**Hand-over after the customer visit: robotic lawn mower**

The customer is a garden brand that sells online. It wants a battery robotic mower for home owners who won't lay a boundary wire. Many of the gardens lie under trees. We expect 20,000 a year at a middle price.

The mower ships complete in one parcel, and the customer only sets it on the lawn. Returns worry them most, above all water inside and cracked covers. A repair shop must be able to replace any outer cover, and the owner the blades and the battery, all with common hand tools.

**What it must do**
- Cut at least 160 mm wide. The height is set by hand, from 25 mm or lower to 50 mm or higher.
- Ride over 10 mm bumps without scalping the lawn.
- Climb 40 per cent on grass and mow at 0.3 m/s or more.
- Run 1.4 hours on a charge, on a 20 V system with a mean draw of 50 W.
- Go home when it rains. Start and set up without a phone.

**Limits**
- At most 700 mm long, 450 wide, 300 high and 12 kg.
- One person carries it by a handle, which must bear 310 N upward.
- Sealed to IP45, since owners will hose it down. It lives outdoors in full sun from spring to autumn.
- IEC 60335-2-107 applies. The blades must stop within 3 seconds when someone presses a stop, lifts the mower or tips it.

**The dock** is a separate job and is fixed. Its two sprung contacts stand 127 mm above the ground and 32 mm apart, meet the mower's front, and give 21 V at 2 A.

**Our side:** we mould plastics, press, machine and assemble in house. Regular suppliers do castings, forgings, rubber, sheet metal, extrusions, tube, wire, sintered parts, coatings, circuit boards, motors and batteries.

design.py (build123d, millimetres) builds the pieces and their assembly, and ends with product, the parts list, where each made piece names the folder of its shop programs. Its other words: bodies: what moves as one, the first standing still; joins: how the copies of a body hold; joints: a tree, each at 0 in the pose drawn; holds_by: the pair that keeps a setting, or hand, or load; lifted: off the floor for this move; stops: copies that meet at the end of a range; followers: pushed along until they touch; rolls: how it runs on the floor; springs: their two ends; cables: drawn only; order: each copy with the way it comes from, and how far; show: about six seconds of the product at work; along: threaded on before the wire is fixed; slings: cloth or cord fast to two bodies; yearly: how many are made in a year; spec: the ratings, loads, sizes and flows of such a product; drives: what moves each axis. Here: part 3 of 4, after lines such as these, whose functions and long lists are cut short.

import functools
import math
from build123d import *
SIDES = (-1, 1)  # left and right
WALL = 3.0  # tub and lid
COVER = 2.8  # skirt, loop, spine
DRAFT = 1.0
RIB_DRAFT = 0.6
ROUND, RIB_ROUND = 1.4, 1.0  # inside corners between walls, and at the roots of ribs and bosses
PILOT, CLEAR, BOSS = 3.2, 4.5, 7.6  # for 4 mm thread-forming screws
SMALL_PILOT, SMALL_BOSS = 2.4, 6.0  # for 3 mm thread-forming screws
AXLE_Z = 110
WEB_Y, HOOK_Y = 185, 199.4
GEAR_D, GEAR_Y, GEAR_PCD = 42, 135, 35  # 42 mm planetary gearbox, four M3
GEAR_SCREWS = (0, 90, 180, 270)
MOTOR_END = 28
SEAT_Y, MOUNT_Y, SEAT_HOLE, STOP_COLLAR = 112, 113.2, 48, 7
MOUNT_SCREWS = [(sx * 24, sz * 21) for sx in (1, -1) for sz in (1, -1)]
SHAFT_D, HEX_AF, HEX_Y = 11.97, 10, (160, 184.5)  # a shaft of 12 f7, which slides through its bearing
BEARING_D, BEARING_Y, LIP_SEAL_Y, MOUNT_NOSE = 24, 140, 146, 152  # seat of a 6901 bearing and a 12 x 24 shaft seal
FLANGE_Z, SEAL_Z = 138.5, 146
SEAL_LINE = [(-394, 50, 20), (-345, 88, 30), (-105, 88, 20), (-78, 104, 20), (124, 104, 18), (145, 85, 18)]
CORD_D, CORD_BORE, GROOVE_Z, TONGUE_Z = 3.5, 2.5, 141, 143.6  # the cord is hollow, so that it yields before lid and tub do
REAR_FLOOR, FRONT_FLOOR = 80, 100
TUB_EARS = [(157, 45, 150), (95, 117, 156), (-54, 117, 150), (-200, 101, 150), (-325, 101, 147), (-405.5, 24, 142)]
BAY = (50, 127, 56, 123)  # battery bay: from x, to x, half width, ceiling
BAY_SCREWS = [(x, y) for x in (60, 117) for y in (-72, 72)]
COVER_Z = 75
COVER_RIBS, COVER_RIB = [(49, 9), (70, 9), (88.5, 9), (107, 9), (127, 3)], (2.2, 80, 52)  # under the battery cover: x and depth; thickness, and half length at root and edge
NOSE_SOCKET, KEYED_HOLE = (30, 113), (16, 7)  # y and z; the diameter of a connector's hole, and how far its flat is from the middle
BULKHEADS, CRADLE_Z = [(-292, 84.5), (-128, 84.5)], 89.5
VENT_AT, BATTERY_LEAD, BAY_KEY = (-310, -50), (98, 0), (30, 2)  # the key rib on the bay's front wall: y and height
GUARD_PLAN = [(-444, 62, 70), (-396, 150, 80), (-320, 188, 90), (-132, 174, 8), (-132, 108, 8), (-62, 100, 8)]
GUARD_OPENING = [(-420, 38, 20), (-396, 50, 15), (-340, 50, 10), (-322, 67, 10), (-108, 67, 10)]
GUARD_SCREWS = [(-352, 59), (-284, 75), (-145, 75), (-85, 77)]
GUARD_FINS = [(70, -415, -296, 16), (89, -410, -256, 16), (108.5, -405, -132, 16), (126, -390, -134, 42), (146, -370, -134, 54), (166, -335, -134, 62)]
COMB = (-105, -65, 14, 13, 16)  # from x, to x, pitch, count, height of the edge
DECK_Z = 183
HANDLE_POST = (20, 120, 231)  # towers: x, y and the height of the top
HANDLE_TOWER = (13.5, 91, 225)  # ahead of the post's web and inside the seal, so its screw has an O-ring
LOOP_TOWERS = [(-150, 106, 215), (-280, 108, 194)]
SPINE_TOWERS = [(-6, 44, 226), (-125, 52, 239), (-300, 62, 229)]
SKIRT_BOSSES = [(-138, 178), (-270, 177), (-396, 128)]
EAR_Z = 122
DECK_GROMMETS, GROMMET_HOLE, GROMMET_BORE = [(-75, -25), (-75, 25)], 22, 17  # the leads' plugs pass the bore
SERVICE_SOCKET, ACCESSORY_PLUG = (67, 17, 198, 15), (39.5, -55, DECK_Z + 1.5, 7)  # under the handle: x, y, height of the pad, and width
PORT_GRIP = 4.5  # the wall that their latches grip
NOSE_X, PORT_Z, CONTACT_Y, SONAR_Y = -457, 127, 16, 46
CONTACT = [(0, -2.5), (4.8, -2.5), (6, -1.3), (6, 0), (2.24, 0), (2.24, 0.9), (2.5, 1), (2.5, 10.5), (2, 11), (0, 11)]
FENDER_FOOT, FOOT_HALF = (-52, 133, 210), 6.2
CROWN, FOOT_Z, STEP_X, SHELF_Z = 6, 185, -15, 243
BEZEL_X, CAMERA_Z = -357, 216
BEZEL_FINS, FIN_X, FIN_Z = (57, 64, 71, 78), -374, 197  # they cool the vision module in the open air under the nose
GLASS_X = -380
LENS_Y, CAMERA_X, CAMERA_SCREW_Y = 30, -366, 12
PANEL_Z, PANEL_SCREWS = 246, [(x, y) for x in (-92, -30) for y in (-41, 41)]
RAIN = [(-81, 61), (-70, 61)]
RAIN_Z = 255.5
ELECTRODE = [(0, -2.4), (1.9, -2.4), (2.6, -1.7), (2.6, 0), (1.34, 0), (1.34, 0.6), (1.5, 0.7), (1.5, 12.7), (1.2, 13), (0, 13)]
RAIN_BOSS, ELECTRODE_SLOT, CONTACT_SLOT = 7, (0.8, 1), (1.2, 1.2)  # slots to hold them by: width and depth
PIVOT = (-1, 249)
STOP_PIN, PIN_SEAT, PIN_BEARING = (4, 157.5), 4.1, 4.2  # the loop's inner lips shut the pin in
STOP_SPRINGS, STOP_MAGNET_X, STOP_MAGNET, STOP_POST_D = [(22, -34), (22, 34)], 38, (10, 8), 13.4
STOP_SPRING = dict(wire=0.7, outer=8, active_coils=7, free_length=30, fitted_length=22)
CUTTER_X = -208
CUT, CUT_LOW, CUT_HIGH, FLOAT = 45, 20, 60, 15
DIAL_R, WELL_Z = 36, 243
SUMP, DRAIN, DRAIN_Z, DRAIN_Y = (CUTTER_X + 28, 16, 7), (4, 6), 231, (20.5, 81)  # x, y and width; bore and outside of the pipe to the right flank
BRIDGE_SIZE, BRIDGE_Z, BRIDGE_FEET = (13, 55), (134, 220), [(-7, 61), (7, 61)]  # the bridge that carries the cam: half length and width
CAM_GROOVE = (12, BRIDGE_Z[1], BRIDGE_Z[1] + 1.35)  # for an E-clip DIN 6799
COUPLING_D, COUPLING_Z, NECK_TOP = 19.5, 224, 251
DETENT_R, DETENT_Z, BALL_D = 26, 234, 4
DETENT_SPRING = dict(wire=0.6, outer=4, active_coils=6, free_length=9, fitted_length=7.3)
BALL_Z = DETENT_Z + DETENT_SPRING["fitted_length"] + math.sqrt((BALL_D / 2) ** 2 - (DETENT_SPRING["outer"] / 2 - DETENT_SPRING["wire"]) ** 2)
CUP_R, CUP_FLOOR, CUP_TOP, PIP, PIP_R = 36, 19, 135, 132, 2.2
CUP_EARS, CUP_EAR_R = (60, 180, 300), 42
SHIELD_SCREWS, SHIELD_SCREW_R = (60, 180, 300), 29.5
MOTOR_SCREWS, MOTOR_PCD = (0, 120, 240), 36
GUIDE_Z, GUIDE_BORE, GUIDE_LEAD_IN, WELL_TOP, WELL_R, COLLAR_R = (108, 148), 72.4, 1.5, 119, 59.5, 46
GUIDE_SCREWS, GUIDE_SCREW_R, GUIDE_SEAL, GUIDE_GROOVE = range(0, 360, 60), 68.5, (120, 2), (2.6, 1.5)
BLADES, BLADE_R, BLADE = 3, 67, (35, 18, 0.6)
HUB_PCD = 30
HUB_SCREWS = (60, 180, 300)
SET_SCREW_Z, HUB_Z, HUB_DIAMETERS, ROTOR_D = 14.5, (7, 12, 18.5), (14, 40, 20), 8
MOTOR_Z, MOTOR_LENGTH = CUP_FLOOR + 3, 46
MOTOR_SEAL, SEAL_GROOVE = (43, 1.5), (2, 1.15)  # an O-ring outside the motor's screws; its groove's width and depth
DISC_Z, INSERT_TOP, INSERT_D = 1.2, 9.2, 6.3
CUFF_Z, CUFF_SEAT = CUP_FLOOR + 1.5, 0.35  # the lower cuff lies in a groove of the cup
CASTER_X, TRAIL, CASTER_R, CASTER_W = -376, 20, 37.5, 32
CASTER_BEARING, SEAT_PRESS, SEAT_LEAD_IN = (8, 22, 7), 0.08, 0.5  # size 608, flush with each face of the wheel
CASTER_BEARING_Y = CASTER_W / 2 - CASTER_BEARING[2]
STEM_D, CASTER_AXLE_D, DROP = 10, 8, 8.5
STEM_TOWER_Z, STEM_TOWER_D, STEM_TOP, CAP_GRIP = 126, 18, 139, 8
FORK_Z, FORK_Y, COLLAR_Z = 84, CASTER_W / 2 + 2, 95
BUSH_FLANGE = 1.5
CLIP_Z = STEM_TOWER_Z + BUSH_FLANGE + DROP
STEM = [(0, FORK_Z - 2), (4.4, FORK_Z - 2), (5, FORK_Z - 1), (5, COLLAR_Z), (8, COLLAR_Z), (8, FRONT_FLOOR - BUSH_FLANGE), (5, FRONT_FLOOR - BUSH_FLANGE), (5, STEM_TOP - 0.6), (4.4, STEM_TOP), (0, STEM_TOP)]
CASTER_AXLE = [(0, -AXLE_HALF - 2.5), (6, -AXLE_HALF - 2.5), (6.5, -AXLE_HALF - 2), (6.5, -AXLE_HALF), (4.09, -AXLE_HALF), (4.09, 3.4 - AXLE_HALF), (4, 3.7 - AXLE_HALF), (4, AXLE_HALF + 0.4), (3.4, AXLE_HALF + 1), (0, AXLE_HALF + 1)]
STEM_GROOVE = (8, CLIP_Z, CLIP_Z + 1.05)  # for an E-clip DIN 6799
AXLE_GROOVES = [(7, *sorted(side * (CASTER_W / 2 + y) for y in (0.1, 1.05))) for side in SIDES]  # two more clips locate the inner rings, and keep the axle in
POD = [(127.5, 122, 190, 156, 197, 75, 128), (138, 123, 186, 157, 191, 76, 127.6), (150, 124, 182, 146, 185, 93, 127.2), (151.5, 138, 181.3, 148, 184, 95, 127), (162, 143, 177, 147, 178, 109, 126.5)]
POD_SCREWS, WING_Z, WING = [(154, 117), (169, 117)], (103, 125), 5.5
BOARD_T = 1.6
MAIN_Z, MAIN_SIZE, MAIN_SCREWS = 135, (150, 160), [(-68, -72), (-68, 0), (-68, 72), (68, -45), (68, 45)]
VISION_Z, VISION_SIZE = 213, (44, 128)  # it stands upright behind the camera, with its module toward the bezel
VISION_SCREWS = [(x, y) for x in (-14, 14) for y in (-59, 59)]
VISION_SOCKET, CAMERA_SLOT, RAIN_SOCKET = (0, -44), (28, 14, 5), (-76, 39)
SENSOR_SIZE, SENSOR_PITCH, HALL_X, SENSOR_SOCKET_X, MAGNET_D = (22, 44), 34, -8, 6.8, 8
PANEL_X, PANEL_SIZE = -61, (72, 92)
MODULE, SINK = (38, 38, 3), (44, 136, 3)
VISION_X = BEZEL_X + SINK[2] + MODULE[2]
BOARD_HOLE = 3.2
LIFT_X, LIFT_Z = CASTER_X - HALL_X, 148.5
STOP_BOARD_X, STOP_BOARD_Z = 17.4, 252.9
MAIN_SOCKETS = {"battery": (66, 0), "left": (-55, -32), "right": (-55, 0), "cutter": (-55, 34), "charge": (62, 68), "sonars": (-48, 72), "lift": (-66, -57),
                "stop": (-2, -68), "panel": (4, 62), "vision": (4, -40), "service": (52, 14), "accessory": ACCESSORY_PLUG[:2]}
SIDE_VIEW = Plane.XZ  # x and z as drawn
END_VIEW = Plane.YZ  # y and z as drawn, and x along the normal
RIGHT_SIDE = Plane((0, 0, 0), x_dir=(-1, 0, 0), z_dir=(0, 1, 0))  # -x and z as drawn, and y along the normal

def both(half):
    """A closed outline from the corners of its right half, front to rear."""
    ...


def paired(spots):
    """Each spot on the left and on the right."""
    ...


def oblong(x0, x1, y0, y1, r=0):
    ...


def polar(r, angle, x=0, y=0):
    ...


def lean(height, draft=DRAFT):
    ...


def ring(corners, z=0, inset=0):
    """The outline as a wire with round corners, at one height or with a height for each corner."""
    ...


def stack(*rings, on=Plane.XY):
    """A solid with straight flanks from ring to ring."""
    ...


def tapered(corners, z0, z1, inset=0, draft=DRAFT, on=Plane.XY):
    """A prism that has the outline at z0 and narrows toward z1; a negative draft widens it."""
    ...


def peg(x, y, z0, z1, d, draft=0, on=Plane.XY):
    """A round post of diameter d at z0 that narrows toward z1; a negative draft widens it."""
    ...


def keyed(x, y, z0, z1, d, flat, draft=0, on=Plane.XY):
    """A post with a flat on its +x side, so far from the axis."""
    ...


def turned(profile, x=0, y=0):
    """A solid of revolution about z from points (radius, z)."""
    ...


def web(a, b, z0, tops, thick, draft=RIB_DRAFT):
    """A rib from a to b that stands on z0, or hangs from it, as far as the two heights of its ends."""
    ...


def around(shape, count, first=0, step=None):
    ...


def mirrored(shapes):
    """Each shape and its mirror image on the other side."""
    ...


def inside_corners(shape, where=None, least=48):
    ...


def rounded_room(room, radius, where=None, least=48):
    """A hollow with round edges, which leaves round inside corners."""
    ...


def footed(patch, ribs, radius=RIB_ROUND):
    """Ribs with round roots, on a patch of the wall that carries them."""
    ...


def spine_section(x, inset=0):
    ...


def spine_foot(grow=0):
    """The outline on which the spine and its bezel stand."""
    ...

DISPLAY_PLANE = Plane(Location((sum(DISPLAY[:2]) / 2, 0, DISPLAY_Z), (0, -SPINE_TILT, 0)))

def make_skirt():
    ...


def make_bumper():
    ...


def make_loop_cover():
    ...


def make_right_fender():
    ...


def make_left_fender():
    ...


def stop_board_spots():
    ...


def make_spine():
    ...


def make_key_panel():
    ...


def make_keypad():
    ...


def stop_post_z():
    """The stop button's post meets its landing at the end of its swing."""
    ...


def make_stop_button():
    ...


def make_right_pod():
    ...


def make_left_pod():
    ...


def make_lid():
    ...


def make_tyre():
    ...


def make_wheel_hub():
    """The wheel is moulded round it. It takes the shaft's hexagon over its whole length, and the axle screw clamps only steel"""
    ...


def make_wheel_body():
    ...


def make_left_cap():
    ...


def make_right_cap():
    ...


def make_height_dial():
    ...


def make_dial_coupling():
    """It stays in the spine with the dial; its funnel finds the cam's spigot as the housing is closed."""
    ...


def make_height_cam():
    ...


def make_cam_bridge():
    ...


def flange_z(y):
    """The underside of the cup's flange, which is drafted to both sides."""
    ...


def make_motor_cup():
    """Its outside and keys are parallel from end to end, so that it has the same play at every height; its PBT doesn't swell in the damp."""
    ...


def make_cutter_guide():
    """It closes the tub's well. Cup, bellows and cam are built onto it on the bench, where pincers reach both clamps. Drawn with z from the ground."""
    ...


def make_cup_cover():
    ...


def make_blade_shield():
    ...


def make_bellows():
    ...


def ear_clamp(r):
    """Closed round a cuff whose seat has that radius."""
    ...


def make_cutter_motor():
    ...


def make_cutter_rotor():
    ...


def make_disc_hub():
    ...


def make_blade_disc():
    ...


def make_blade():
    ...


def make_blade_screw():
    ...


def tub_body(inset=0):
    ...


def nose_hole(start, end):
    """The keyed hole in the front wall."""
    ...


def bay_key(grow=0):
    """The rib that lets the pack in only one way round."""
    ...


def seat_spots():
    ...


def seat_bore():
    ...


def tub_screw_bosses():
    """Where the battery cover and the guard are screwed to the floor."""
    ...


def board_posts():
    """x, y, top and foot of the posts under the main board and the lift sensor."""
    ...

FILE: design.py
def make_tub():
    line = both(SEAL_LINE)
    ears, ear_holes = [], []
    for x, y, z in TUB_EARS:
        inward = Vector(0, -1) if y > 100 else Vector(-math.copysign(1, x), 0)
        side, spot = Vector(-inward.Y, inward.X), Vector(x, y)
        ears.append(tapered([(c.X, c.Y, 0) for c in (spot + side * 6, spot + side * 9 + inward * 9.5, spot - side * 9 + inward * 9.5, spot - side * 6)], FLANGE_Z, FLANGE_Z + 3))
        ear_holes += [peg(x, y, FLANGE_Z - 1, z + 1, CLEAR)] + [peg(x, y, z - 3, FLANGE_Z - 1, 8.6, -DRAFT)] * (z > FLANGE_Z + 4)
    flank = tub_body() & tapered(oblong(-35, 35, 98, SEAT_Y), REAR_FLOOR + 1, FLANGE_Z, draft=0)
    seat = [footed(flank, [peg(0, AXLE_Z, SEAT_Y, 99.5, SEAT_HOLE + 6, -DRAFT, RIGHT_SIDE)]), footed(flank, [peg(x, z, SEAT_Y, 99.5, 8.4, -DRAFT, RIGHT_SIDE) for x, z in seat_spots()]),
            *(RIGHT_SIDE * web((0.82 * x, AXLE_Z + 0.82 * z), (0.93 * x, AXLE_Z + 0.93 * z), 99.5, (SEAT_Y, SEAT_Y), 3.5) for x, z in MOUNT_SCREWS)]
    seat_holes = [seat_bore(), *(peg(x, z, SEAT_Y - 11.5, SEAT_Y, PILOT, on=RIGHT_SIDE) for x, z in seat_spots())]
    posts = board_posts()
    tall = [post for post in posts if post[3] == FRONT_FLOOR]
    floor = FRONT_FLOOR + WALL - 1
    covers = tub_screw_bosses()
    rib_top, lift_post = STEM_TOWER_Z - CAP_GRIP - 1, (LIFT_X, SENSOR_PITCH / 2)
    flange = footed(tapered(line, SEAL_Z, FLANGE_Z - WALL, 2.05), tapered(line, FLANGE_Z, SEAL_Z, -4.6), ROUND)
    brace = footed(tapered(oblong(LIFT_X - 5, -305, 10, 90), floor - 1, floor + 1, draft=0), web(lift_post, (-310, 84.5), floor, (rib_top - 0.5, 110), 2.2)) & tub_body(WALL / 2)
    groove = tapered(line, GROOVE_Z, SEAL_Z + 1, -2, -DRAFT) - tapered(line, GROOVE_Z, SEAL_Z + 1, 2)
    with BuildPart() as tub:
        add(tub_body())
        fillet(inside_corners(tub.part, lambda p: p.X > CUTTER_X + WELL_R + 5, 40), ROUND)
        add([flange, *mirrored([*ears, *seat])])
        fillet(inside_corners(tub.part, lambda p: FLANGE_Z + 1 < p.Z < SEAL_Z - 1), RIB_ROUND)
        add([peg(x, y, z, FLANGE_Z, 13, -DRAFT) for x, y, z in paired(TUB_EARS)])
        add(rounded_room(tub_body(WALL), ROUND, lambda p: p.Z < FRONT_FLOOR + WALL + 1, 40), mode=Mode.SUBTRACT)
        # Groove of the cord seal
        add(rounded_room(groove, ROUND / 2, lambda p: p.Z < SEAL_Z), mode=Mode.SUBTRACT)
        add(mirrored([*ear_holes, *seat_holes]), mode=Mode.SUBTRACT)
        # Bosses round the cutter's well, each tied to its rim, and the key in the battery bay
        add([*(peg(*polar(GUIDE_SCREW_R, a, CUTTER_X), WELL_TOP, floor, BOSS, -RIB_DRAFT) for a in GUIDE_SCREWS), bay_key(),
             *(web(polar(WELL_R + 1.5, a, CUTTER_X), polar(GUIDE_SCREW_R - 2.5, a, CUTTER_X), floor, [WELL_TOP - 2] * 2, 2.2) for a in GUIDE_SCREWS)])
        add([peg(*polar(GUIDE_SCREW_R, a, CUTTER_X), WELL_TOP, FRONT_FLOOR + WALL - 0.4, PILOT + 0.2, RIB_DRAFT) for a in GUIDE_SCREWS], mode=Mode.SUBTRACT)
        # Tower of the caster, posts of the boards, bosses of the battery cover and the guard, floor ribs
        add([peg(CASTER_X, 0, STEM_TOWER_Z, floor, STEM_TOWER_D, -RIB_DRAFT), *(peg(x, y, top, z + 2, SMALL_BOSS, -RIB_DRAFT) for x, y, top, z in posts),
             *(peg(x, y, top - 10, z + 2, 8.6, -DRAFT) for x, y, top, z in tall),
             *(peg(x, y, z + 13.5, z + 2, BOSS, -RIB_DRAFT) for x, y, z in covers),
             *(web((x, -half), (x, half), floor, (126, 126), 2.4) for x, half in BULKHEADS), *mirrored([web((-22, y), (BAY[0] - 1, y), REAR_FLOOR + 2, (CRADLE_Z, CRADLE_Z), 2.2) for y in (32, 50)]),
             web((CASTER_X + 8, 0), (CUTTER_X - GUIDE_SCREW_R - 2.5, 0), floor, (rib_top, 114), 2.2), *mirrored([web((CASTER_X + 3.4, 7.2), lift_post, floor, (rib_top, rib_top), 2.2),
             web((CUTTER_X, WELL_R + 1.5), (CUTTER_X, 84.5), floor, (110, 110), 2.2)])])
        fillet(inside_corners(tub.part, lambda p: p.Z < MAIN_Z and abs(p.Y) < 90 and tub_body(WALL - 0.1).is_inside(p)), RIB_ROUND)
        fillet(inside_corners(tub.part, lambda p: BAY[0] - 1 < p.X < BAY[0] + 4 and abs(p.Y - BAY_KEY[0]) < 2 and p.Z < BAY[3] + 1), RIB_ROUND)
        add(mirrored([brace]))
        add([peg(CASTER_X, 0, FRONT_FLOOR, STEM_TOWER_Z, 12), *(peg(x, y, top, top - 9.5, SMALL_PILOT) for x, y, top, z in posts),
             *(peg(x, y, top - 12.5, z, 4.6, -DRAFT) for x, y, top, z in tall), *(peg(x, y, z, z + 11.8, PILOT) for x, y, z in covers),
             peg(*VENT_AT, FRONT_FLOOR, FRONT_FLOOR + 4, 8), keyed(*BATTERY_LEAD, BAY[3], BAY[3] + 4, *KEYED_HOLE), nose_hole(SEAL_LINE[0][0], SEAL_LINE[0][0] + 8)], mode=Mode.SUBTRACT)
    return tub.part


def make_underbody_guard():
    """Closes the gap between tub and bumper; its fins keep hands and feet from the blades and let the grass through."""
    under = FRONT_FLOOR - WALL
    x0, x1, pitch, count, edge = COMB
    plan = both(GUARD_PLAN)
    with BuildPart() as guard:
        with BuildSketch(Plane.XY.offset(under)):
            add(Face(ring(plan, inset=-2), [ring(both(GUARD_OPENING))]))
        extrude(amount=WALL, dir=(0, 0, 1))
        fins = [fin(a, b, y, under + 1, z) for y, a, b, z in GUARD_FINS]
        add([*mirrored(fins), *(fin(x0, x1, (k - (count - 1) / 2) * pitch, under + 1, edge) for k in range(count))])
        fillet(inside_corners(guard.part), ROUND)
        add(tapered(plan, under, under - 9, 0.5) - rounded_room(tapered(plan, under, under - 10, 3.1, -DRAFT), ROUND, lambda p: p.Z > under - 1))
        add(tapered(plan, 0, FRONT_FLOOR + 1, draft=0), mode=Mode.INTERSECT)
        # Its own screw holes, and those through which the tub's screws are reached
        add([*(peg(x, y, under, FRONT_FLOOR, CLEAR) for x, y in paired(GUARD_SCREWS)), *(peg(x, y, under - ROUND, FRONT_FLOOR, 10) for x, y, _ in paired(TUB_EARS[3:5]))], mode=Mode.SUBTRACT)
    return guard.part


def fin(x0, x1, y, root, edge):
    """A hanging fin with a raked front edge."""
    return stack(ring(oblong(x0, x1, y - 1.5, y + 1.5), root), ring(oblong(x0 + 0.35 * (root - edge), x1, y - 1.5, y + 1.5), edge, lean(root - edge, RIB_DRAFT)))


def make_cord_seal():
    with BuildPart() as cord:
        path = ring(both(SEAL_LINE), GROOVE_Z + CORD_D / 2)
        for d, mode in ((CORD_D, Mode.ADD), (CORD_BORE, Mode.SUBTRACT)):
            add(Solid.sweep(Face(Wire.make_circle(d / 2, Plane(path @ 0, z_dir=path % 0))), path), mode=mode)
    return cord.part


COVER_OUTLINE, COVER_NOTCH = oblong(40, 140, -84, 84, 10), oblong(135, 150, -12, 12, 1)


def battery_cover_room(grow=0):
    return tapered(COVER_OUTLINE, REAR_FLOOR + 1, REAR_FLOOR - 2 - grow, 2.5 - grow, 2) - tapered(COVER_NOTCH, REAR_FLOOR + 1, COVER_Z, grow - 2.5, -2)


def cover_rib(x, depth):
    """It keeps the cover flat on its gasket between the screws"""
    thick, root, edge = COVER_RIB
    plan = lambda half: oblong(x - thick / 2, x + thick / 2, -half, half)
    return stack(ring(plan(root), COVER_Z), ring(plan(edge), COVER_Z - depth, lean(depth)))


def make_battery_cover():
    with BuildPart() as cover:
        add(tapered(COVER_OUTLINE, REAR_FLOOR, COVER_Z, draft=2) - tapered(COVER_NOTCH, REAR_FLOOR + 1, COVER_Z - 1, draft=-2))
        add([cover_rib(x, depth) for x, depth in COVER_RIBS])
        fillet(inside_corners(cover.part, lambda p: abs(p.Z - COVER_Z) < 0.01), RIB_ROUND)
        add(battery_cover_room(), mode=Mode.SUBTRACT)
        add([peg(x, y, REAR_FLOOR, COVER_Z + 1, 10, -2) for x, y in BAY_SCREWS])
        add([*(peg(x, y, COVER_Z, REAR_FLOOR, CLEAR) for x, y in BAY_SCREWS), *(peg(x, y, COVER_Z, COVER_Z + 1, 8.4) for x, y in BAY_SCREWS)], mode=Mode.SUBTRACT)
    return cover.part


def flat(thickness, outline, *openings):
    """A piece cut from sheet."""
    with BuildPart() as piece:
        with BuildSketch() as sketch:
            add(Face(outline, list(openings)))
        extrude(sketch.sketch, amount=thickness, dir=(0, 0, 1))
    return piece.part


BAY_GASKET = (oblong(BAY[0] - 6, BAY[1] + 5, -BAY[2] - 7, BAY[2] + 7, 8), oblong(BAY[0] - 0.5, BAY[1] + 0.5, -BAY[2] - 0.5, BAY[2] + 0.5, 5))
SPINE_GASKET = (spine_foot(0.8), spine_foot(-5))
BATTERY_PAD = oblong(BAY[0] + 28, BAY[1] - 28, -45, 45, 4)


def make_bay_gasket():
    return flat(3, *map(ring, BAY_GASKET))


def make_battery_pad():
    return flat(6, ring(BATTERY_PAD))


def make_spine_gasket():
    return flat(3, *map(ring, SPINE_GASKET))


MOUNT_OUTLINE = oblong(-30, 30, -27, 27, 6)


def make_mount_gasket():
    return flat(1.5, ring(MOUNT_OUTLINE), Wire.make_circle(SEAT_HOLE / 2), *(Wire.make_circle((STOP_COLLAR + 0.5) / 2, Plane((x, y, 0))) for x, y in MOUNT_SCREWS))


def make_battery():
    x0, x1, half, ceiling = BAY
    with BuildPart() as pack:
        with BuildSketch(Plane.XY.offset(REAR_FLOOR + 2)):
            with Locations(((x0 + x1) / 2, 0)):
                RectangleRounded(x1 - x0 - 2, 2 * half - 2, 5)
        extrude(amount=ceiling - REAR_FLOOR - 2)
        fillet(pack.edges().group_by(Axis.Z)[-1], 2)
        add([peg(*BATTERY_LEAD, ceiling - 3, ceiling, 24), keyed(*BATTERY_LEAD, ceiling - 11, ceiling, 12, 5), bay_key(0.5)], mode=Mode.SUBTRACT)
    return pack.part


def snap_shank():
    """Slit latches with a flat, for a keyed hole in a wall that lies over z = 0."""
    r, flat = KEYED_HOLE[0] / 2, KEYED_HOLE[1]
    latches = turned([(r - 1, 0), (r, 0), (r, WALL), (r + 0.4, WALL), (r - 0.4, 7), (r - 1, 7)]).cut(*around(Solid.make_box(20, 2, 7, Plane((-10, -1, 0.5))), 3, step=60))
    return latches & tapered(oblong(-2 * r, flat - 1.5, -2 * r, 2 * r), 0, 7, draft=0), peg(0, 0, 0, 5, 2 * r - 5) + tapered(oblong(0, flat, -3, 3), 0, 5, draft=0)


def make_battery_connector():
    """Its nose enters the pack's socket as the pack is pushed into the bay; flats clock it in the tub and in the pack."""
    with BuildPart() as connector:
        add([keyed(0, 0, -2, -9, 12, 5), keyed(0, 0, -9, -10, 12, 5, 45), peg(0, 0, -2, 0, 22), *snap_shank()])
    return connector.part


def make_nose_socket():
    with BuildPart() as socket:
        add([peg(0, 0, -8, -2, 12), peg(0, 0, -2, 0, 20), *snap_shank()])
    return socket.part


def make_nose_plug():
    return revolved([(0, -30), (4.5, -30), (6, -26), (6, -14), (7.5, -14), (7.5, -2.5), (6.5, -2.5), (6, -3), (6, -8), (0, -8)])


def make_grommet():
    neck = GROMMET_HOLE / 2 + 0.1
    return revolved([(GROMMET_BORE / 2, -1.5), (neck + 1.4, -1.5), (neck + 1.4, 0), (neck, 0), (neck, WALL), (neck + 0.6, WALL), (neck - 0.5, WALL + 2.5), (GROMMET_BORE / 2, WALL + 2.5)])


def make_vent():
    with BuildPart() as vent:
        add(turned([(0, -3), (6, -3), (6, 0), (4, 0), (4, WALL), (4.4, WALL), (3.6, 7), (3, 7), (3, -1), (0, -1)]))
        add([Solid.make_box(12, 1.2, 7, Plane((-6, -0.6, 0.5))).rotate(Axis.Z, a) for a in (0, 90)], mode=Mode.SUBTRACT)
    return vent.part


# ---------------------------------------------------------------- wheel drives; drawn like the wheels


def make_motor_mount():
    bore, seat = GEAR_D / 2 + 0.2, BEARING_D / 2
    with BuildPart() as mount:
        with BuildSketch(Plane.XZ):
            Polygon((9.6, GEAR_Y), (bore, GEAR_Y), (bore + 0.3, SEAT_Y - 4), (SEAT_HOLE / 2 - 0.6, SEAT_Y - 4), (SEAT_HOLE / 2 - 0.1, SEAT_Y - 3), (SEAT_HOLE / 2, MOUNT_Y), (bore + 3.3, MOUNT_Y + 1),
                    (bore + 2.9, GEAR_Y + 3), (14.6, GEAR_Y + 3), (14.4, MOUNT_NOSE), (seat + 0.5, MOUNT_NOSE), (seat, MOUNT_NOSE - 0.5), (seat, BEARING_Y), (10.5, BEARING_Y), (10.4, GEAR_Y + 2.5), (9.6, GEAR_Y + 2.5), align=None)
        revolve(axis=Axis.Z)
        add(tapered(MOUNT_OUTLINE, MOUNT_Y, MOUNT_Y + 3) - peg(0, 0, SEAT_Y, GEAR_Y, SEAT_HOLE - 2))
        # Collars pass through the gasket, so that the screws clamp solid plastic
        add([peg(x, y, MOUNT_Y, SEAT_Y, STOP_COLLAR, DRAFT) for x, y in MOUNT_SCREWS])
        add([*(peg(x, y, SEAT_Y, MOUNT_Y + 3, CLEAR) for x, y in MOUNT_SCREWS), *(peg(*polar(GEAR_PCD / 2, a), GEAR_Y, GEAR_Y + 3, 3.4) for a in GEAR_SCREWS)], mode=Mode.SUBTRACT)
    return mount.part


def make_gearmotor():
    r = GEAR_D / 2
    with BuildPart() as case:
        add(turned([(0, MOTOR_END), (r - 4, MOTOR_END), (r - 1, MOTOR_END + 3), (r - 1, 84), (r, 85), (r, GEAR_Y - 0.5), (r - 0.5, GEAR_Y), (9.5, GEAR_Y), (9.5, GEAR_Y + 2), (6.05, GEAR_Y + 2), (6.05, 115), (0, 115)]))
        add([peg(*polar(GEAR_PCD / 2, a), GEAR_Y - 7, GEAR_Y, 3) for a in GEAR_SCREWS], mode=Mode.SUBTRACT)
    return case.part


def make_gearmotor_shaft():
    with BuildPart() as shaft:
        add(turned([(0, 115.1), (SHAFT_D / 2, 115.1), (SHAFT_D / 2, HEX_Y[0] - 0.8), (SHAFT_D / 2 - 0.5, HEX_Y[0] - 0.3), (0, HEX_Y[0] - 0.3)]))
        with BuildSketch(Plane.XY.offset(HEX_Y[0] - 0.3)):
            RegularPolygon(HEX_AF / 2, 6, major_radius=False)
        extrude(amount=HEX_Y[1] - HEX_Y[0] + 0.3)
        add(peg(0, 0, HEX_Y[1] - 14, HEX_Y[1], 6), mode=Mode.SUBTRACT)
    return shaft.part


def tube(bore, outside, length):
    with BuildPart() as piece:
        with BuildSketch():
            Circle(outside / 2)
            Circle(bore / 2, mode=Mode.SUBTRACT)
        extrude(amount=length)
    return piece.part


def make_bearing_inner():
    return tube(12, 15.6, 6)


def make_bearing_outer():
    return tube(15.7, BEARING_D, 6)


def make_lip_seal():
    with BuildPart() as seal:
        add(turned([(SHAFT_D / 2, 3.5), (8, 0.5), (11.5, 0.5), (11.5, 0), (12.1, 0), (12.15, 5), (10.5, 5), (10.5, 2), (8.5, 2), (6.6, 5), (SHAFT_D / 2, 5)]))
    return seal.part


# ---------------------------------------------------------------- caster; drawn about its stem


def make_caster_fork():
    side = [(-13, FORK_Z + 1, 0), (TRAIL + 11, FORK_Z + 1, 0), (TRAIL + 9.5, CASTER_R - 9, 8), (TRAIL - 7, CASTER_R - 9, 8)]
    leg = tapered(side, FORK_Y - 1, FORK_Y + 6, draft=0, on=SIDE_VIEW) & tapered(oblong(-20, 45, -FORK_Y - 4.4, -FORK_Y), FORK_Z + 1, 25, draft=RIB_DRAFT)
    with BuildPart() as fork:
        add(tapered(oblong(-13, TRAIL + 11, -FORK_Y - 4.4, FORK_Y + 4.4), FORK_Z + 1, FORK_Z + 3.5, draft=3))
        add([tapered(oblong(-12.2, TRAIL + 10.9, -FORK_Y - 1, FORK_Y + 1), FORK_Z + 1, FORK_Z, draft=0), *mirrored([leg])])
        add([peg(0, 0, COLLAR_Z, FORK_Z + 1, 17, -DRAFT), peg(0, 0, FORK_Z - 3, FORK_Z + 1, 17, -DRAFT),
             *(web(polar(7.5, a), polar(reach, a), FORK_Z + 3, (COLLAR_Z - 1, FORK_Z + 4.5), 2.6) for a, reach in ((0, TRAIL + 8), (30, TRAIL + 12), (-30, TRAIL + 12), (90, 19), (-90, 19)))])
        add([peg(0, 0, FORK_Z - 4, COLLAR_Z, STEM_D - 0.1), peg(TRAIL, CASTER_R, -30, 30, CASTER_AXLE_D + 0.1, on=SIDE_VIEW)], mode=Mode.SUBTRACT)
    return fork.part


def make_caster_wheel():
    half, rim = CASTER_W / 2, CASTER_R - 3
    seat = (CASTER_BEARING[1] - SEAT_PRESS) / 2
    quarter = [(seat - 1.5, 0), (seat - 1.2, CASTER_BEARING_Y), (seat, CASTER_BEARING_Y), (seat, half - SEAT_LEAD_IN), (seat + SEAT_LEAD_IN, half), (seat + 2.6, half), (seat + 2.8, 1.5),
               (rim - 2.9, 1.5), (rim - 2.6, half), (rim - 0.3, half), (rim, 3), (rim + 1, 1.5), (rim + 1.1, 0)]
    with BuildPart() as wheel:
        with BuildSketch(Plane.XZ):
            Polygon(*quarter, *((r, -z) for r, z in quarter[-2:0:-1]), align=None)
        revolve(axis=Axis.Z)
        add([rib for way in SIDES for rib in around(web((seat + 1.5, 0), (rim - 2, 0), way, (way * (half - 2), way * (half - 2)), 2), 6)])
    return wheel.part


def make_caster_inner_ring():
    return tube(CASTER_BEARING[0], 12.5, CASTER_BEARING[2])


def make_caster_outer_ring():
    return tube(12.6, *CASTER_BEARING[1:])


def make_caster_tyre():
    half, rim = CASTER_W / 2, CASTER_R - 3
    seat = [(rim - 1.1, half), (rim - 0.8, 3), (rim + 0.3, 1.5)]
    with BuildPart() as tyre:
        with BuildSketch(Plane.XZ):
            with BuildLine():
                Polyline((CASTER_R - 1.8, half), *seat, *((r, -z) for r, z in reversed(seat)), (CASTER_R - 1.8, -half))
                ThreePointArc((CASTER_R - 1.8, -half), (CASTER_R, 0), (CASTER_R - 1.8, half))
            make_face()
        revolve(axis=Axis.Z)
    return tyre.part


def revolved(profile):
    """A round piece from its half section (radius, z)."""
    with BuildPart() as piece:
        with BuildSketch(Plane.XZ):
            Polygon(*profile, align=None)
        revolve(axis=Axis.Z)
    return piece.part


def grooved(profile, *grooves):
    with BuildPart() as pin:
        add(revolved(profile))
        add([turned([(d / 2, z0), (d, z0), (d, z1), (d / 2, z1)]) for d, z0, z1 in grooves], mode=Mode.SUBTRACT)
    return pin.part


def make_caster_stem():
    return grooved(STEM, STEM_GROOVE)


def make_caster_axle():
    return grooved(CASTER_AXLE, *AXLE_GROOVES)


def make_stem_cap():
    """Stretched over the tower, it keeps what passes the stem out of the tub and holds the upper bush down."""
    bore, foot, ceiling = STEM_TOWER_D / 2 - 0.25, STEM_TOWER_Z - CAP_GRIP, STEM_TOP + 4.2
    return revolved([(bore + 0.5, foot), (bore + 1.8, foot), (bore + 1.5, ceiling + 0.7), (bore + 0.7, ceiling + 1.5), (0, ceiling + 1.5), (0, ceiling), (bore, ceiling), (bore, foot + 0.8)])

def make_stem_bush():
    return revolved([(5.06, -BUSH_FLANGE), (9, -BUSH_FLANGE), (9, 0), (6.01, 0), (6.01, 9.5), (5.7, 10), (5.06, 10)])


# ---------------------------------------------------------------- camera, sensors and boards but for the rain electrodes


def bezel_outline():
    half, crown = spine_section(BEZEL_X - COVER, COVER + 0.15)
    (ye, ze), (yc, zc), (foot, _) = half
    right = [(foot - 0.3, FOOT_Z, 1), (yc, zc, 1), (ye, ze - 0.05, 1), (ye / 2, crown - 0.75, 200)]
    return [*right, *((-y, z, r) for y, z, r in reversed(right))]


def camera_pod(inset=0):
    return tapered(oblong(-51, 51, CAMERA_Z - 17, CAMERA_Z + 17, 8), BEZEL_X + inset - 1, GLASS_X + 1.4 * inset, inset, 3, END_VIEW)


def vision_spots():
    """y and z of the vision board's screws."""
    return [(y, VISION_Z + x) for x, y in VISION_SCREWS]


def make_camera_bezel():
    """Die-cast: the vision module's heat passes through it to the open air."""
    face = BEZEL_X - COVER
    fins = [END_VIEW * web((y, FIN_Z), (y, 235 - 1.5 * max(y - 66, 0)), face + 1, (FIN_X, FIN_X), 2.8, 2) for y in BEZEL_FINS]
    with BuildPart() as bezel:
        add(tapered(bezel_outline(), face, BEZEL_X + 6, draft=2.6, on=END_VIEW))
        add([camera_pod(), *mirrored(fins)])
        add([tapered(bezel_outline(), BEZEL_X + 7, BEZEL_X, 2.2, 3, END_VIEW), camera_pod(COVER)], mode=Mode.SUBTRACT)
        add([*(peg(side * CAMERA_SCREW_Y, CAMERA_Z, CAMERA_X, GLASS_X + 3, SMALL_BOSS, -2, END_VIEW) for side in SIDES), *(peg(y, z, VISION_X, BEZEL_X - 1, SMALL_BOSS, -2, END_VIEW) for y, z in vision_spots())])
        add([tapered(oblong(-45.3, 45.3, CAMERA_Z - 11.3, CAMERA_Z + 11.3, 4), GLASS_X + 2, GLASS_X - 1, draft=-5, on=END_VIEW),
             *(peg(side * LENS_Y, CAMERA_Z, GLASS_X, GLASS_X + 5, 14.6, -3, END_VIEW) for side in SIDES),
             *(peg(y, z, x, x - 7.2, SMALL_PILOT + 0.4, 1.5, END_VIEW) for x, y, z in [*((CAMERA_X, side * CAMERA_SCREW_Y, CAMERA_Z) for side in SIDES), *((VISION_X, *spot) for spot in vision_spots())])], mode=Mode.SUBTRACT)
    return bezel.part


def make_camera_glass():
    return flat(2, ring(oblong(-45, 45, -11, 11, 4)))


def make_camera():
    with BuildPart() as camera:
        with BuildSketch():
            RectangleRounded(80, 20, 2)
            with GridLocations(2 * CAMERA_SCREW_Y, 1, 2, 1):
                Circle(1.6, mode=Mode.SUBTRACT)
        extrude(amount=BOARD_T)
        add([shape for side in SIDES for shape in (tapered(oblong(side * LENS_Y - 8, side * LENS_Y + 8, -8, 8), 0, -5, draft=0), peg(side * LENS_Y, 0, -5, -11.5, 14))])
    return camera.part


def make_sonar_sleeve():
    return revolved([(7.75, -1.5), (11, -1.5), (12, 0), (10.1, 0), (10.1, COVER), (11, COVER), (10, 7), (9.5, 10.5), (7, 10.5), (7, 9), (7.75, 9)])


def make_sonar():
    return revolved([(0, -1.5), (7.5, -1.5), (8, -1), (8, 9), (7, 9), (7, 25), (6.5, 26), (0, 26)])


def slotted(profile, slot):
    width, depth = slot
    with BuildPart() as screw:
        add(revolved(profile))
        with Locations((0, 0, profile[0][1])):
            Box(20, width, 2 * depth, mode=Mode.SUBTRACT)
    return screw.part


def make_charging_contact():
    return slotted(CONTACT, CONTACT_SLOT)


def cable_lug(d):
    with BuildPart() as terminal:
        with BuildSketch():
            Circle(d)
            with Locations((0, 1.4 * d)):
                Rectangle(0.8 * d, 2 * d)
            Circle(0.53 * d, mode=Mode.SUBTRACT)
        extrude(amount=0.8)
    return terminal.part


def connector_foot(width):
    """A shank with a latch arm at each end, for a cut-out in the lid"""
    half, grip = width / 2 - 1, PORT_GRIP
    arm = [(half - 0.8, 0), (half, 0), (half, -grip), (half + 0.4, -grip), (half - 0.4, -grip - 2.5), (half - 0.8, -grip - 2.5)]
    return [tapered(oblong(-2, 2, 1.4 - half, half - 1.4), 0, -grip - 2.5, draft=0), *mirrored([tapered(arm, -2, 2, draft=0, on=END_VIEW)])]


def make_service_socket():
    width = SERVICE_SOCKET[3]
    with BuildPart() as socket:
        Box(5, width, 7, align=(Align.CENTER, Align.CENTER, Align.MIN))
        with Locations((2.5, 0, 4.5)), GridLocations(1, width / 5, 1, 4):
            Box(2, 1.2, 7, mode=Mode.SUBTRACT)
        add(connector_foot(width))
    return socket.part


def make_accessory_plug():
    width = ACCESSORY_PLUG[3]
    with BuildPart() as plug:
        Box(5, width, 19, align=(Align.CENTER, Align.CENTER, Align.MIN))
        with Locations((0, 0, 25)):
            Box(6, width + 3, 13)
        add(connector_foot(width))
    return plug.part


def make_rain_electrode():
    return slotted(ELECTRODE, ELECTRODE_SLOT)


def make_stop_pin():
    with BuildPart() as pin:
        Cylinder(STOP_PIN[0] / 2, STOP_PIN[1])
        chamfer(pin.edges().filter_by(GeomType.CIRCLE), 0.5)
    return pin.part


def make_drain_pipe():
    return tube(*DRAIN, DRAIN_Y[1] - DRAIN_Y[0])


def coil(wire, outer, fitted_length, **_):
    return tube(outer - 2 * wire, outer, fitted_length)


def make_stop_spring():
    return coil(**STOP_SPRING)


def make_detent_spring():
    return coil(**DETENT_SPRING)


BOARDS = {"main": (MAIN_SIZE, MAIN_SCREWS), "vision": (VISION_SIZE, VISION_SCREWS), "panel": (PANEL_SIZE, [(x - PANEL_X, y) for x, y in PANEL_SCREWS]),
          "sensor": (SENSOR_SIZE, [(0, side * SENSOR_PITCH / 2) for side in SIDES])}


def bare_board(name):
    size, screws = BOARDS[name]
    with BuildPart() as board:
        with BuildSketch():
            RectangleRounded(*size, 3)
            with Locations(*screws):
                Circle(BOARD_HOLE / 2, mode=Mode.SUBTRACT)
        extrude(amount=BOARD_T)
    return board.part


def make_main_board():
    return bare_board("main")


def make_vision_board():
    return bare_board("vision")


def make_panel_board():
    return bare_board("panel")


def make_sensor_board():
    return bare_board("sensor")


def make_vision_module():
    with BuildPart() as module:
        Box(*MODULE, align=(Align.CENTER, Align.CENTER, Align.MIN))
    return module.part


SINK_OUTLINE = oblong(-SINK[0] / 2, SINK[0] / 2, -SINK[1] / 2, SINK[1] / 2, 5)
SINK_SLOT = oblong(-CAMERA_SLOT[1] / 2, CAMERA_SLOT[1] / 2, CAMERA_SLOT[0] - CAMERA_SLOT[2] / 2, CAMERA_SLOT[0] + CAMERA_SLOT[2] / 2, 2)
SINK_HOLE = SMALL_BOSS + 0.7


def make_heat_sink():
    """A plate that leads the module's heat to the bezel; the bezel's bosses and the camera's flat cable pass through it."""
    return flat(SINK[2], ring(SINK_OUTLINE), ring(SINK_SLOT), *(Wire.make_circle(SINK_HOLE / 2, Plane((x, y, 0))) for x, y in VISION_SCREWS))


# ---------------------------------------------------------------- standard parts


def tapping_screw(d, length):
    head = 0.95 * d
    return revolved([(0, -length), (0.1 * d, -length), (d / 2, 0.8 * d - length), (d / 2, 0), (head, 0), (head, 0.48 * d), (0.64 * d, 0.83 * d), (0, 0.83 * d)])


def socket_screw(d, length, head, high, key, domed=False):
    top = [(head / 2, 0.15 * high), (0.45 * head, 0.4 * high), (0.22 * head + 0.2, high)] if domed else [(head / 2, 0.9 * high), (0.45 * head, high)]
    with BuildPart() as screw:
        add(revolved([(0, -length), (0.39 * d, -length), (d / 2, 0.12 * d - length), (d / 2, 0), (head / 2, 0), *top, (0, high)]))
        with BuildSketch(Plane.XY.offset(high)):
            RegularPolygon(key / 2, 6, major_radius=False)
        extrude(amount=-0.55 * high, mode=Mode.SUBTRACT)
    return screw.part


def make_set_screw():
    with BuildPart() as screw:
        add(revolved([(0, -6), (1.55, -6), (2, -5.52), (2, 0), (0, 0)]))
        with BuildSketch():
            RegularPolygon(1, 6, major_radius=False)
        extrude(amount=-2, mode=Mode.SUBTRACT)
    return screw.part


def lock_nut(d, across_flats, hexagon, high):
    with BuildPart() as nut:
        with BuildSketch():
            RegularPolygon(across_flats / 2, 6, major_radius=False)
        extrude(amount=hexagon)
        add(turned([(0, hexagon), (0.47 * across_flats, hexagon), (0.4 * across_flats, high), (0, high)]))
        add(peg(0, 0, 0, high, d), mode=Mode.SUBTRACT)
    return nut.part


def e_clip(groove, outside, thick):
    with BuildPart() as clip:
        with BuildSketch():
            Circle(outside / 2)
            Circle(groove / 2, mode=Mode.SUBTRACT)
            with Locations((outside / 2, 0)):
                Rectangle(outside, 0.85 * groove, mode=Mode.SUBTRACT)
        extrude(amount=thick)
    return clip.part


def magnet(d, length):
    return revolved([(0, 0), (d / 2 - 0.15, 0), (d / 2, 0.2), (d / 2, length - 0.2), (d / 2 - 0.15, length), (0, length)])


def make_insert():
    """The blade screw's shoulder is drawn against its end, and its flange keeps it from pulling through."""
    r, flange = INSERT_D / 2, INSERT_D / 2 + 0.8
    return revolved([(2, DISC_Z), (r - 0.3, DISC_Z), (r, DISC_Z + 0.6), (r, INSERT_TOP), (flange, INSERT_TOP), (flange, INSERT_TOP + 0.8), (2, INSERT_TOP + 0.8)])


def o_ring(bore, cord):
    with BuildPart() as seal:
        Torus((bore + cord) / 2, cord / 2)
    return seal.part


def make_ball():
    with BuildPart() as ball:
        Sphere(BALL_D / 2)
    return ball.part


# ---------------------------------------------------------------- where the pieces sit

HERE = Location()
AXLE = {-1: Location((0, 0, AXLE_Z), (90, 0, 0)), 1: Location((0, 0, AXLE_Z), (-90, 0, 180))}
DIAL, DECK, CASTER = Pos(CUTTER_X, 0, 0), Pos(CUTTER_X, 0, CUT), Pos(CASTER_X, 0, 0)
CASTER_HUB = Location((CASTER_X + TRAIL, 0, CASTER_R), (90, 0, 0))
LENGTHWISE = END_VIEW.location
BLADE_ANGLES = [k * 360 / BLADES for k in range(BLADES)]
NOSE = LENGTHWISE * Pos(*NOSE_SOCKET, SEAL_LINE[0][0] + 2 + lean(SEAL_Z - NOSE_SOCKET[1]))
UPRIGHT = Plane((VISION_X, 0, VISION_Z), x_dir=(0, 0, 1), z_dir=(-1, 0, 0)).location
BEARING_SEATS = [CASTER_HUB * Rot(turn, 0, 0) * Pos(0, 0, CASTER_BEARING_Y) for turn in (0, 180)]


def upward(x, y, z):
    """The place of a screw that is driven from below."""
    return Location((x, y, z), (180, 0, 0))


def on_nose(y, depth=0):
    """A place on the drafted front wall of the skirt, with z pointing inward."""
    return Location((NOSE_X + lean(PORT_Z - 100), y, PORT_Z), (0, DRAFT, 0)) * LENGTHWISE * Pos(0, 0, depth)


if __name__ == "__main__":
    tapping_4, short_tapping_4, tapping_3 = tapping_screw(4, 14), tapping_screw(4, 12), tapping_screw(3, 8)
    button_m4, button_m6, cap_m3 = socket_screw(4, 8, 7.6, 2.2, 2.5, domed=True), socket_screw(6, 16, 10.5, 3.3, 4, domed=True), socket_screw(3, 8, 5.5, 3, 2.5)
    tyre, wheel_body, motor_mount, mount_gasket, gearmotor, gearmotor_shaft = make_tyre(), make_wheel_body(), make_motor_mount(), make_mount_gasket(), make_gearmotor(), make_gearmotor_shaft()
    bearing_inner, bearing_outer, lip_seal, washer = make_bearing_inner(), make_bearing_outer(), make_lip_seal(), tube(6.4, 12, 1.6)
    blade, blade_screw, insert, wheel_hub, stem_bush, grommet = make_blade(), make_blade_screw(), make_insert(), make_wheel_hub(), make_stem_bush(), make_grommet()
    sensor_board, stop_spring, rain_electrode, sonar, sonar_sleeve = make_sensor_board(), make_stop_spring(), make_rain_electrode(), make_sonar(), make_sonar_sleeve()
    charging_contact, ring_terminal, nut = make_charging_contact(), cable_lug(5), lock_nut(5, 8, 4.7, 6.2)
    caster_inner_ring, caster_outer_ring, axle_clip = make_caster_inner_ring(), make_caster_outer_ring(), e_clip(7, 14, 0.9)
    rain_terminal, rain_nut = cable_lug(3), lock_nut(3, 5.5, 2.4, 4)
    assembly = Compound(children=[
        HERE * make_tub(),  # Tub-1
        HERE * make_lid(),  # Lid-1
        HERE * make_skirt(),  # Skirt-1
        HERE * make_bumper(),  # Bumper-1
        HERE * make_loop_cover(),  # Loop cover-1
        HERE * make_left_fender(),  # Left fender-1
        HERE * make_right_fender(),  # Right fender-1
        HERE * make_spine(),  # Spine-1
        HERE * make_left_pod(),  # Left pod-1
        HERE * make_right_pod(),  # Right pod-1
        HERE * make_cord_seal(),  # Cord seal-1
        Pos(0, 0, DECK_Z) * make_spine_gasket(),  # Spine gasket-1
        Pos(*VENT_AT, FRONT_FLOOR) * make_vent(),  # Vent-1
        *[Pos(x, y, DECK_Z - WALL) * grommet for x, y in DECK_GROMMETS],  # Grommet
        Pos(*BATTERY_LEAD, BAY[3]) * make_battery_connector(),  # Battery connector-1
        NOSE * make_nose_socket(),  # Nose socket-1
        NOSE * make_nose_plug(),  # Nose plug-1
        Pos(*SERVICE_SOCKET[:3]) * make_service_socket(),  # Service socket-1
        Pos(*ACCESSORY_PLUG[:3]) * make_accessory_plug(),  # Accessory plug-1
        *[upward(x, y, z - WALL if z > FLANGE_Z + 4 else FLANGE_Z) * tapping_4 for x, y, z in paired(TUB_EARS)],  # Tub screw
        *[upward(x, y, EAR_Z - WALL * (x < SKIRT_BOSSES[0][0])) * tapping_4 for x, y in paired(SKIRT_BOSSES)],  # Skirt screw
        *[upward(x, y, z - WALL) * tapping_4 for x, y, z in paired([HANDLE_POST, *LOOP_TOWERS])],  # Loop screw
        *[upward(x, y, z - WALL) * tapping_4 for x, y, z in paired([HANDLE_TOWER])],  # Handle screw
        *[upward(x, y, z) * tapping_4 for x, y, z in paired([FENDER_FOOT])],  # Fender screw
        *[upward(x, y, z - WALL) * tapping_4 for x, y, z in paired(SPINE_TOWERS)],  # Spine screw
        *[LENGTHWISE * upward(side * y, z, POD[0][0] - WING + lean(z - WING_Z[0], RIB_DRAFT)) * tapping_4 for side in SIDES for y, z in POD_SCREWS],  # Pod screw
        HERE * make_underbody_guard(),  # Underbody guard-1
        *[upward(x, y, FRONT_FLOOR - WALL) * tapping_4 for x, y in paired(GUARD_SCREWS)],  # Guard screw
        HERE * make_battery(),  # Battery-1
        HERE * make_battery_cover(),  # Battery cover-1
        Pos(0, 0, REAR_FLOOR - 2) * make_bay_gasket(),  # Bay gasket-1
        Pos(0, 0, REAR_FLOOR - 2) * make_battery_pad(),  # Battery pad-1
        *[upward(x, y, COVER_Z + 1) * tapping_4 for x, y in BAY_SCREWS],  # Bay screw
        *[AXLE[side] * motor_mount for side in SIDES],  # Motor mount
        *[AXLE[side] * Pos(0, 0, SEAT_Y) * mount_gasket for side in SIDES],  # Mount gasket
        *[AXLE[side] * gearmotor for side in SIDES],  # Gearmotor
        *[AXLE[side] * gearmotor_shaft for side in SIDES],  # Gearmotor shaft
        *[AXLE[side] * Pos(0, 0, BEARING_Y) * bearing_outer for side in SIDES],  # Bearing outer ring
        *[AXLE[side] * Pos(0, 0, BEARING_Y) * bearing_inner for side in SIDES],  # Bearing inner ring
        *[AXLE[side] * Pos(0, 0, LIP_SEAL_Y) * lip_seal for side in SIDES],  # Lip seal
        *[AXLE[side] * Pos(*polar(GEAR_PCD / 2, a), GEAR_Y + 3) * cap_m3 for side in SIDES for a in GEAR_SCREWS],  # Gearbox screw
        *[AXLE[side] * Pos(x, y, MOUNT_Y + 3) * tapping_4 for side in SIDES for x, y in MOUNT_SCREWS],  # Mount screw
        *[AXLE[side] * wheel_body for side in SIDES],  # Wheel body
        *[AXLE[side] * wheel_hub for side in SIDES],  # Wheel hub
        *[AXLE[side] * tyre for side in SIDES],  # Tyre
        *[AXLE[side] * Pos(0, 0, WEB_Y + 3) * washer for side in SIDES],  # Axle washer
        *[AXLE[side] * Pos(0, 0, WEB_Y + 4.6) * button_m6 for side in SIDES],  # Axle screw
        AXLE[-1] * make_left_cap(),  # Left cap-1
        AXLE[1] * make_right_cap(),  # Right cap-1
        *[place * stem_bush for place in (Pos(CASTER_X, 0, FRONT_FLOOR), upward(CASTER_X, 0, STEM_TOWER_Z))],  # Stem bush
        CASTER * make_caster_stem(),  # Caster stem-1
        CASTER * make_caster_fork(),  # Caster fork-1
        Location((CASTER_X, 0, CLIP_Z), (0, 0, 180)) * e_clip(8, 16, 1),  # Stem clip-1
        Pos(CASTER_X, 0, STEM_TOP) * magnet(MAGNET_D, 3),  # Lift magnet-1
        CASTER * make_stem_cap(),  # Stem cap-1
        CASTER_HUB * make_caster_axle(),  # Caster axle-1
        *[CASTER_HUB * Pos(0, 0, start + 0.03) * axle_clip for _, start, _ in AXLE_GROOVES],  # Axle clip
        CASTER_HUB * make_caster_wheel(),  # Caster wheel-1
        CASTER_HUB * make_caster_tyre(),  # Caster tyre-1
        *[seat * caster_outer_ring for seat in BEARING_SEATS],  # Caster outer ring
        *[seat * caster_inner_ring for seat in BEARING_SEATS],  # Caster inner ring
        DIAL * make_height_dial(),  # Height dial-1
        DIAL * make_height_cam(),  # Height cam-1
        DIAL * make_dial_coupling(),  # Dial coupling-1
        Location((CUTTER_X, 0, CAM_GROOVE[1]), (0, 0, 180)) * e_clip(12, 23, 1.3),  # Cam clip-1
        DIAL * make_cam_bridge(),  # Cam bridge-1
        *[Pos(CUTTER_X + x, y, BRIDGE_Z[0] + WALL) * short_tapping_4 for x, y in paired(BRIDGE_FEET)],  # Bridge screw
        DIAL * make_cutter_guide(),  # Cutter guide-1
        Pos(CUTTER_X, 0, WELL_TOP + GUIDE_GROOVE[1] / 2) * o_ring(*GUIDE_SEAL),  # Guide seal-1
        *[Pos(*polar(GUIDE_SCREW_R, a, CUTTER_X), WELL_TOP + WALL) * tapping_4 for a in GUIDE_SCREWS],  # Guide screw
        RIGHT_SIDE.location * Pos(-SUMP[0], DRAIN_Z, DRAIN_Y[0]) * make_drain_pipe(),  # Drain pipe-1
        upward(CUTTER_X, 0, NECK_TOP - 3) * tapping_4,  # Dial screw-1
        Pos(CUTTER_X, 0, WELL_Z - 1.8) * o_ring(15, 2),  # Dial seal-1
        Pos(CUTTER_X + DETENT_R, 0, DETENT_Z) * make_detent_spring(),  # Detent spring-1
        Pos(CUTTER_X + DETENT_R, 0, BALL_Z) * make_ball(),  # Detent ball-1
        DECK * make_motor_cup(),  # Motor cup-1
        DECK * make_cup_cover(),  # Cup cover-1
        *[DECK * upward(x, y, flange_z(y)) * short_tapping_4 for x, y in (polar(CUP_EAR_R, a) for a in CUP_EARS)],  # Cup screw
        DECK * make_cutter_motor(),  # Cutter motor-1
        DECK * Pos(0, 0, MOTOR_Z - SEAL_GROOVE[1] / 2) * o_ring(*MOTOR_SEAL),  # Motor seal-1
        DECK * make_cutter_rotor(),  # Cutter rotor-1
        *[DECK * upward(*polar(MOTOR_PCD / 2, a), CUP_FLOOR) * button_m4 for a in MOTOR_SCREWS],  # Motor screw
        DECK * make_blade_shield(),  # Blade shield-1
        *[DECK * upward(*polar(SHIELD_SCREW_R, a), CUP_FLOOR - 3) * tapping_4 for a in SHIELD_SCREWS],  # Shield screw
        DIAL * make_bellows(),  # Bellows-1
        Pos(CUTTER_X, 0, WELL_TOP - 6.5) * ear_clamp(COLLAR_R),  # Bellows clamp-1
        DECK * Pos(0, 0, CUFF_Z + 1) * ear_clamp(CUP_R - CUFF_SEAT),  # Cup clamp-1
        DECK * make_disc_hub(),  # Disc hub-1
        DECK * LENGTHWISE * Pos(0, SET_SCREW_Z, 9.5) * make_set_screw(),  # Set screw-1
        DECK * make_blade_disc(),  # Blade disc-1
        *[DECK * upward(*polar(HUB_PCD / 2, a), HUB_Z[0] - 3) * button_m4 for a in HUB_SCREWS],  # Disc screw
        *[DECK * Pos(*polar(BLADE_R, a), 0) * insert for a in BLADE_ANGLES],  # Insert
        *[DECK * Location((*polar(BLADE_R, a), 0), (0, 0, a)) * blade for a in BLADE_ANGLES],  # Blade
        *[DECK * Pos(*polar(BLADE_R, a), 0) * blade_screw for a in BLADE_ANGLES],  # Blade screw
        HERE * make_stop_button(),  # Stop button-1
        Location((PIVOT[0], 0, PIVOT[1]), (90, 0, 0)) * make_stop_pin(),  # Stop pin-1
        *[Pos(x, y, SHELF_Z) * stop_spring for x, y in STOP_SPRINGS],  # Stop spring
        Pos(STOP_MAGNET_X, 0, stop_post_z()) * magnet(*STOP_MAGNET),  # Stop magnet-1
        DISPLAY_PLANE.location * make_key_panel(),  # Key panel-1
        DISPLAY_PLANE.location * make_keypad(),  # Keypad-1
        *[upward(x, y, RAIN_Z) * rain_electrode for x, y in RAIN],  # Rain electrode
        *[upward(x, y, RAIN_Z - RAIN_BOSS) * rain_terminal for x, y in RAIN],  # Rain terminal
        *[upward(x, y, RAIN_Z - RAIN_BOSS - 0.8) * rain_nut for x, y in RAIN],  # Rain nut
        HERE * make_camera_bezel(),  # Camera bezel-1
        LENGTHWISE * Pos(0, CAMERA_Z, GLASS_X) * make_camera_glass(),  # Camera glass-1
        LENGTHWISE * Pos(0, CAMERA_Z, CAMERA_X) * make_camera(),  # Camera-1
        *[LENGTHWISE * Pos(side * CAMERA_SCREW_Y, CAMERA_Z, CAMERA_X + BOARD_T) * tapping_3 for side in SIDES],  # Camera screw
        *[on_nose(side * SONAR_Y) * sonar_sleeve for side in SIDES],  # Sonar sleeve
        *[on_nose(side * SONAR_Y) * sonar for side in SIDES],  # Sonar
        *[on_nose(side * CONTACT_Y) * charging_contact for side in SIDES],  # Charging contact
        *[on_nose(side * CONTACT_Y, COVER + 0.05) * Rot(0, 0, 180) * ring_terminal for side in SIDES],  # Ring terminal
        *[on_nose(side * CONTACT_Y, COVER + 0.85) * nut for side in SIDES],  # Contact nut
        Pos(0, 0, MAIN_Z) * make_main_board(),  # Main board-1
        *[Pos(x, y, MAIN_Z + BOARD_T) * tapping_3 for x, y in MAIN_SCREWS],  # Main board screw
        UPRIGHT * Pos(0, 0, -BOARD_T) * make_vision_board(),  # Vision board-1
        UPRIGHT * make_vision_module(),  # Vision module-1
        UPRIGHT * Pos(0, 0, MODULE[2]) * make_heat_sink(),  # Heat sink-1
        *[UPRIGHT * upward(x, y, -BOARD_T) * tapping_3 for x, y in VISION_SCREWS],  # Vision board screw
        Pos(PANEL_X, 0, PANEL_Z - BOARD_T) * make_panel_board(),  # Panel board-1
        *[upward(x, y, PANEL_Z - BOARD_T) * tapping_3 for x, y in PANEL_SCREWS],  # Panel board screw
        *[place * sensor_board for place in (Pos(LIFT_X, 0, LIFT_Z), Location((STOP_BOARD_X, 0, STOP_BOARD_Z), (0, 0, 180)))],  # Sensor board
        *[Pos(LIFT_X, side * SENSOR_PITCH / 2, LIFT_Z + BOARD_T) * tapping_3 for side in SIDES],  # Lift board screw
        *[upward(x, y, STOP_BOARD_Z) * tapping_3 for x, y in stop_board_spots()],  # Stop board screw
    ])


# ---------------------------------------------------------------- the product

UP, DOWN, FORE, AFT = [0, 0, 1], [0, 0, -1], [-1, 0, 0], [1, 0, 0]
BLACK, GRAPHITE, GREY, WHITE = "#2c2c2e plastic", "#3b3c3f plastic", "#626367 plastic", "#f4f4f2 plastic"


def copies(name, *numbers):
    """The names of a piece's copies, from the first number to the last."""
    return [f"{name}-{k}" for k in range(numbers[0] if len(numbers) > 1 else 1, numbers[-1] + 1)]


def made(name, material, finish, **more):
    return {name: {"folder": name.lower().replace(" ", "_"), "material": material, "finish": finish, **more}}


def bought(name, article, **more):
    return {name: {"bought": article, **more}}


def thread(male, d, pitch, start, end):
    return {"male": male, "d": d, "pitch": pitch, "from": list(start), "to": list(end)}


def put(names, way=None, travel=30, **more):
    step = {"put": [names] if isinstance(names, str) else names, **more}
    return {**step, "from": list(way), "travel": travel} if way else step


def group(name, *steps):
    return {"group": name, "steps": list(steps)}


def lead(d, corners, finish="black rubber", moving=0):
    """A cable along straight runs with a bend of three diameters at each corner; its first points ride on the cutter deck."""
    points = [Vector(c) for c in corners]
    ways = [(b - a).normalized() for a, b in zip(points, points[1:])]
    marks = [(points[0], ways[0])]
    for corner, before, after in zip(points[1:], ways, ways[1:]):
        reach = 3.2 * d * math.tan(math.radians(before.get_angle(after)) / 2)
        marks += [(corner - before * reach, before), (corner + after * reach, after)]
    marks.append((points[-1], ways[-1]))
    return {"d": d, "finish": finish, "through": [["deck" if k < moving else "frame", [round(v, 1) for v in p], [round(v, 3) for v in w]] for k, (p, w) in enumerate(marks)]}


def plugged(socket, *way):
    """The way of a cable that comes down into a socket of the main board."""
    x, y = MAIN_SOCKETS[socket]
    return [*way, (x, y, way[-1][2]), (x, y, MAIN_Z + BOARD_T + 6)]


def wheel_lead(side, socket, x, y):
    """Under the main board, and up ahead of it at x, y."""
    return lead(5, plugged(socket, (0, side * MOTOR_END, AXLE_Z - 2), (0, side * 8, AXLE_Z - 2), (x, y, AXLE_Z - 2), (x, y, 160)))


def front_lead(d, socket, aside, *way):
    """From the back of the nose socket, past the cutter's guide."""
    y, z = NOSE_SOCKET[0] + aside, NOSE_SOCKET[1]
    return lead(d, plugged(socket, (NOSE.position.X + 5, y, z), (-372, y, z), (-352, y + 6, z + 22), (-290, 74 + aside, z + 22), (-135, 74 + aside, z + 22), *way))


def nose_lead(d, dy, dz, *way, finish="black rubber"):
    """From a part in the skirt's nose into the back of the nose plug."""
    y, z = NOSE_SOCKET[0] + dy, NOSE_SOCKET[1] + dz
    return lead(d, [*way, (way[-1][0], y, z), (NOSE.position.X - 30, y, z)], finish)


def through_deck(grommet, dx, above, under):
    x, y = DECK_GROMMETS[grommet]
    return [(x + dx, y, above), (x + dx, y, under)]


def drive_steps(k, side):
    out, inward = [0, side, 0], [0, -side, 0]
    return [group(f"drive {k}", put(f"Motor mount-{k}"), put([f"Bearing outer ring-{k}", f"Bearing inner ring-{k}"], out, 50), put([f"Gearmotor-{k}", f"Gearmotor shaft-{k}"], inward, 90),
                  put(copies("Gearbox screw", 4 * k - 3, 4 * k), out, 60), put(f"Lip seal-{k}", out, 45), put(f"Mount gasket-{k}", inward, 95)),
            put(f"@drive {k}", out, 110), put(copies("Mount screw", 4 * k - 3, 4 * k), out, 90)]
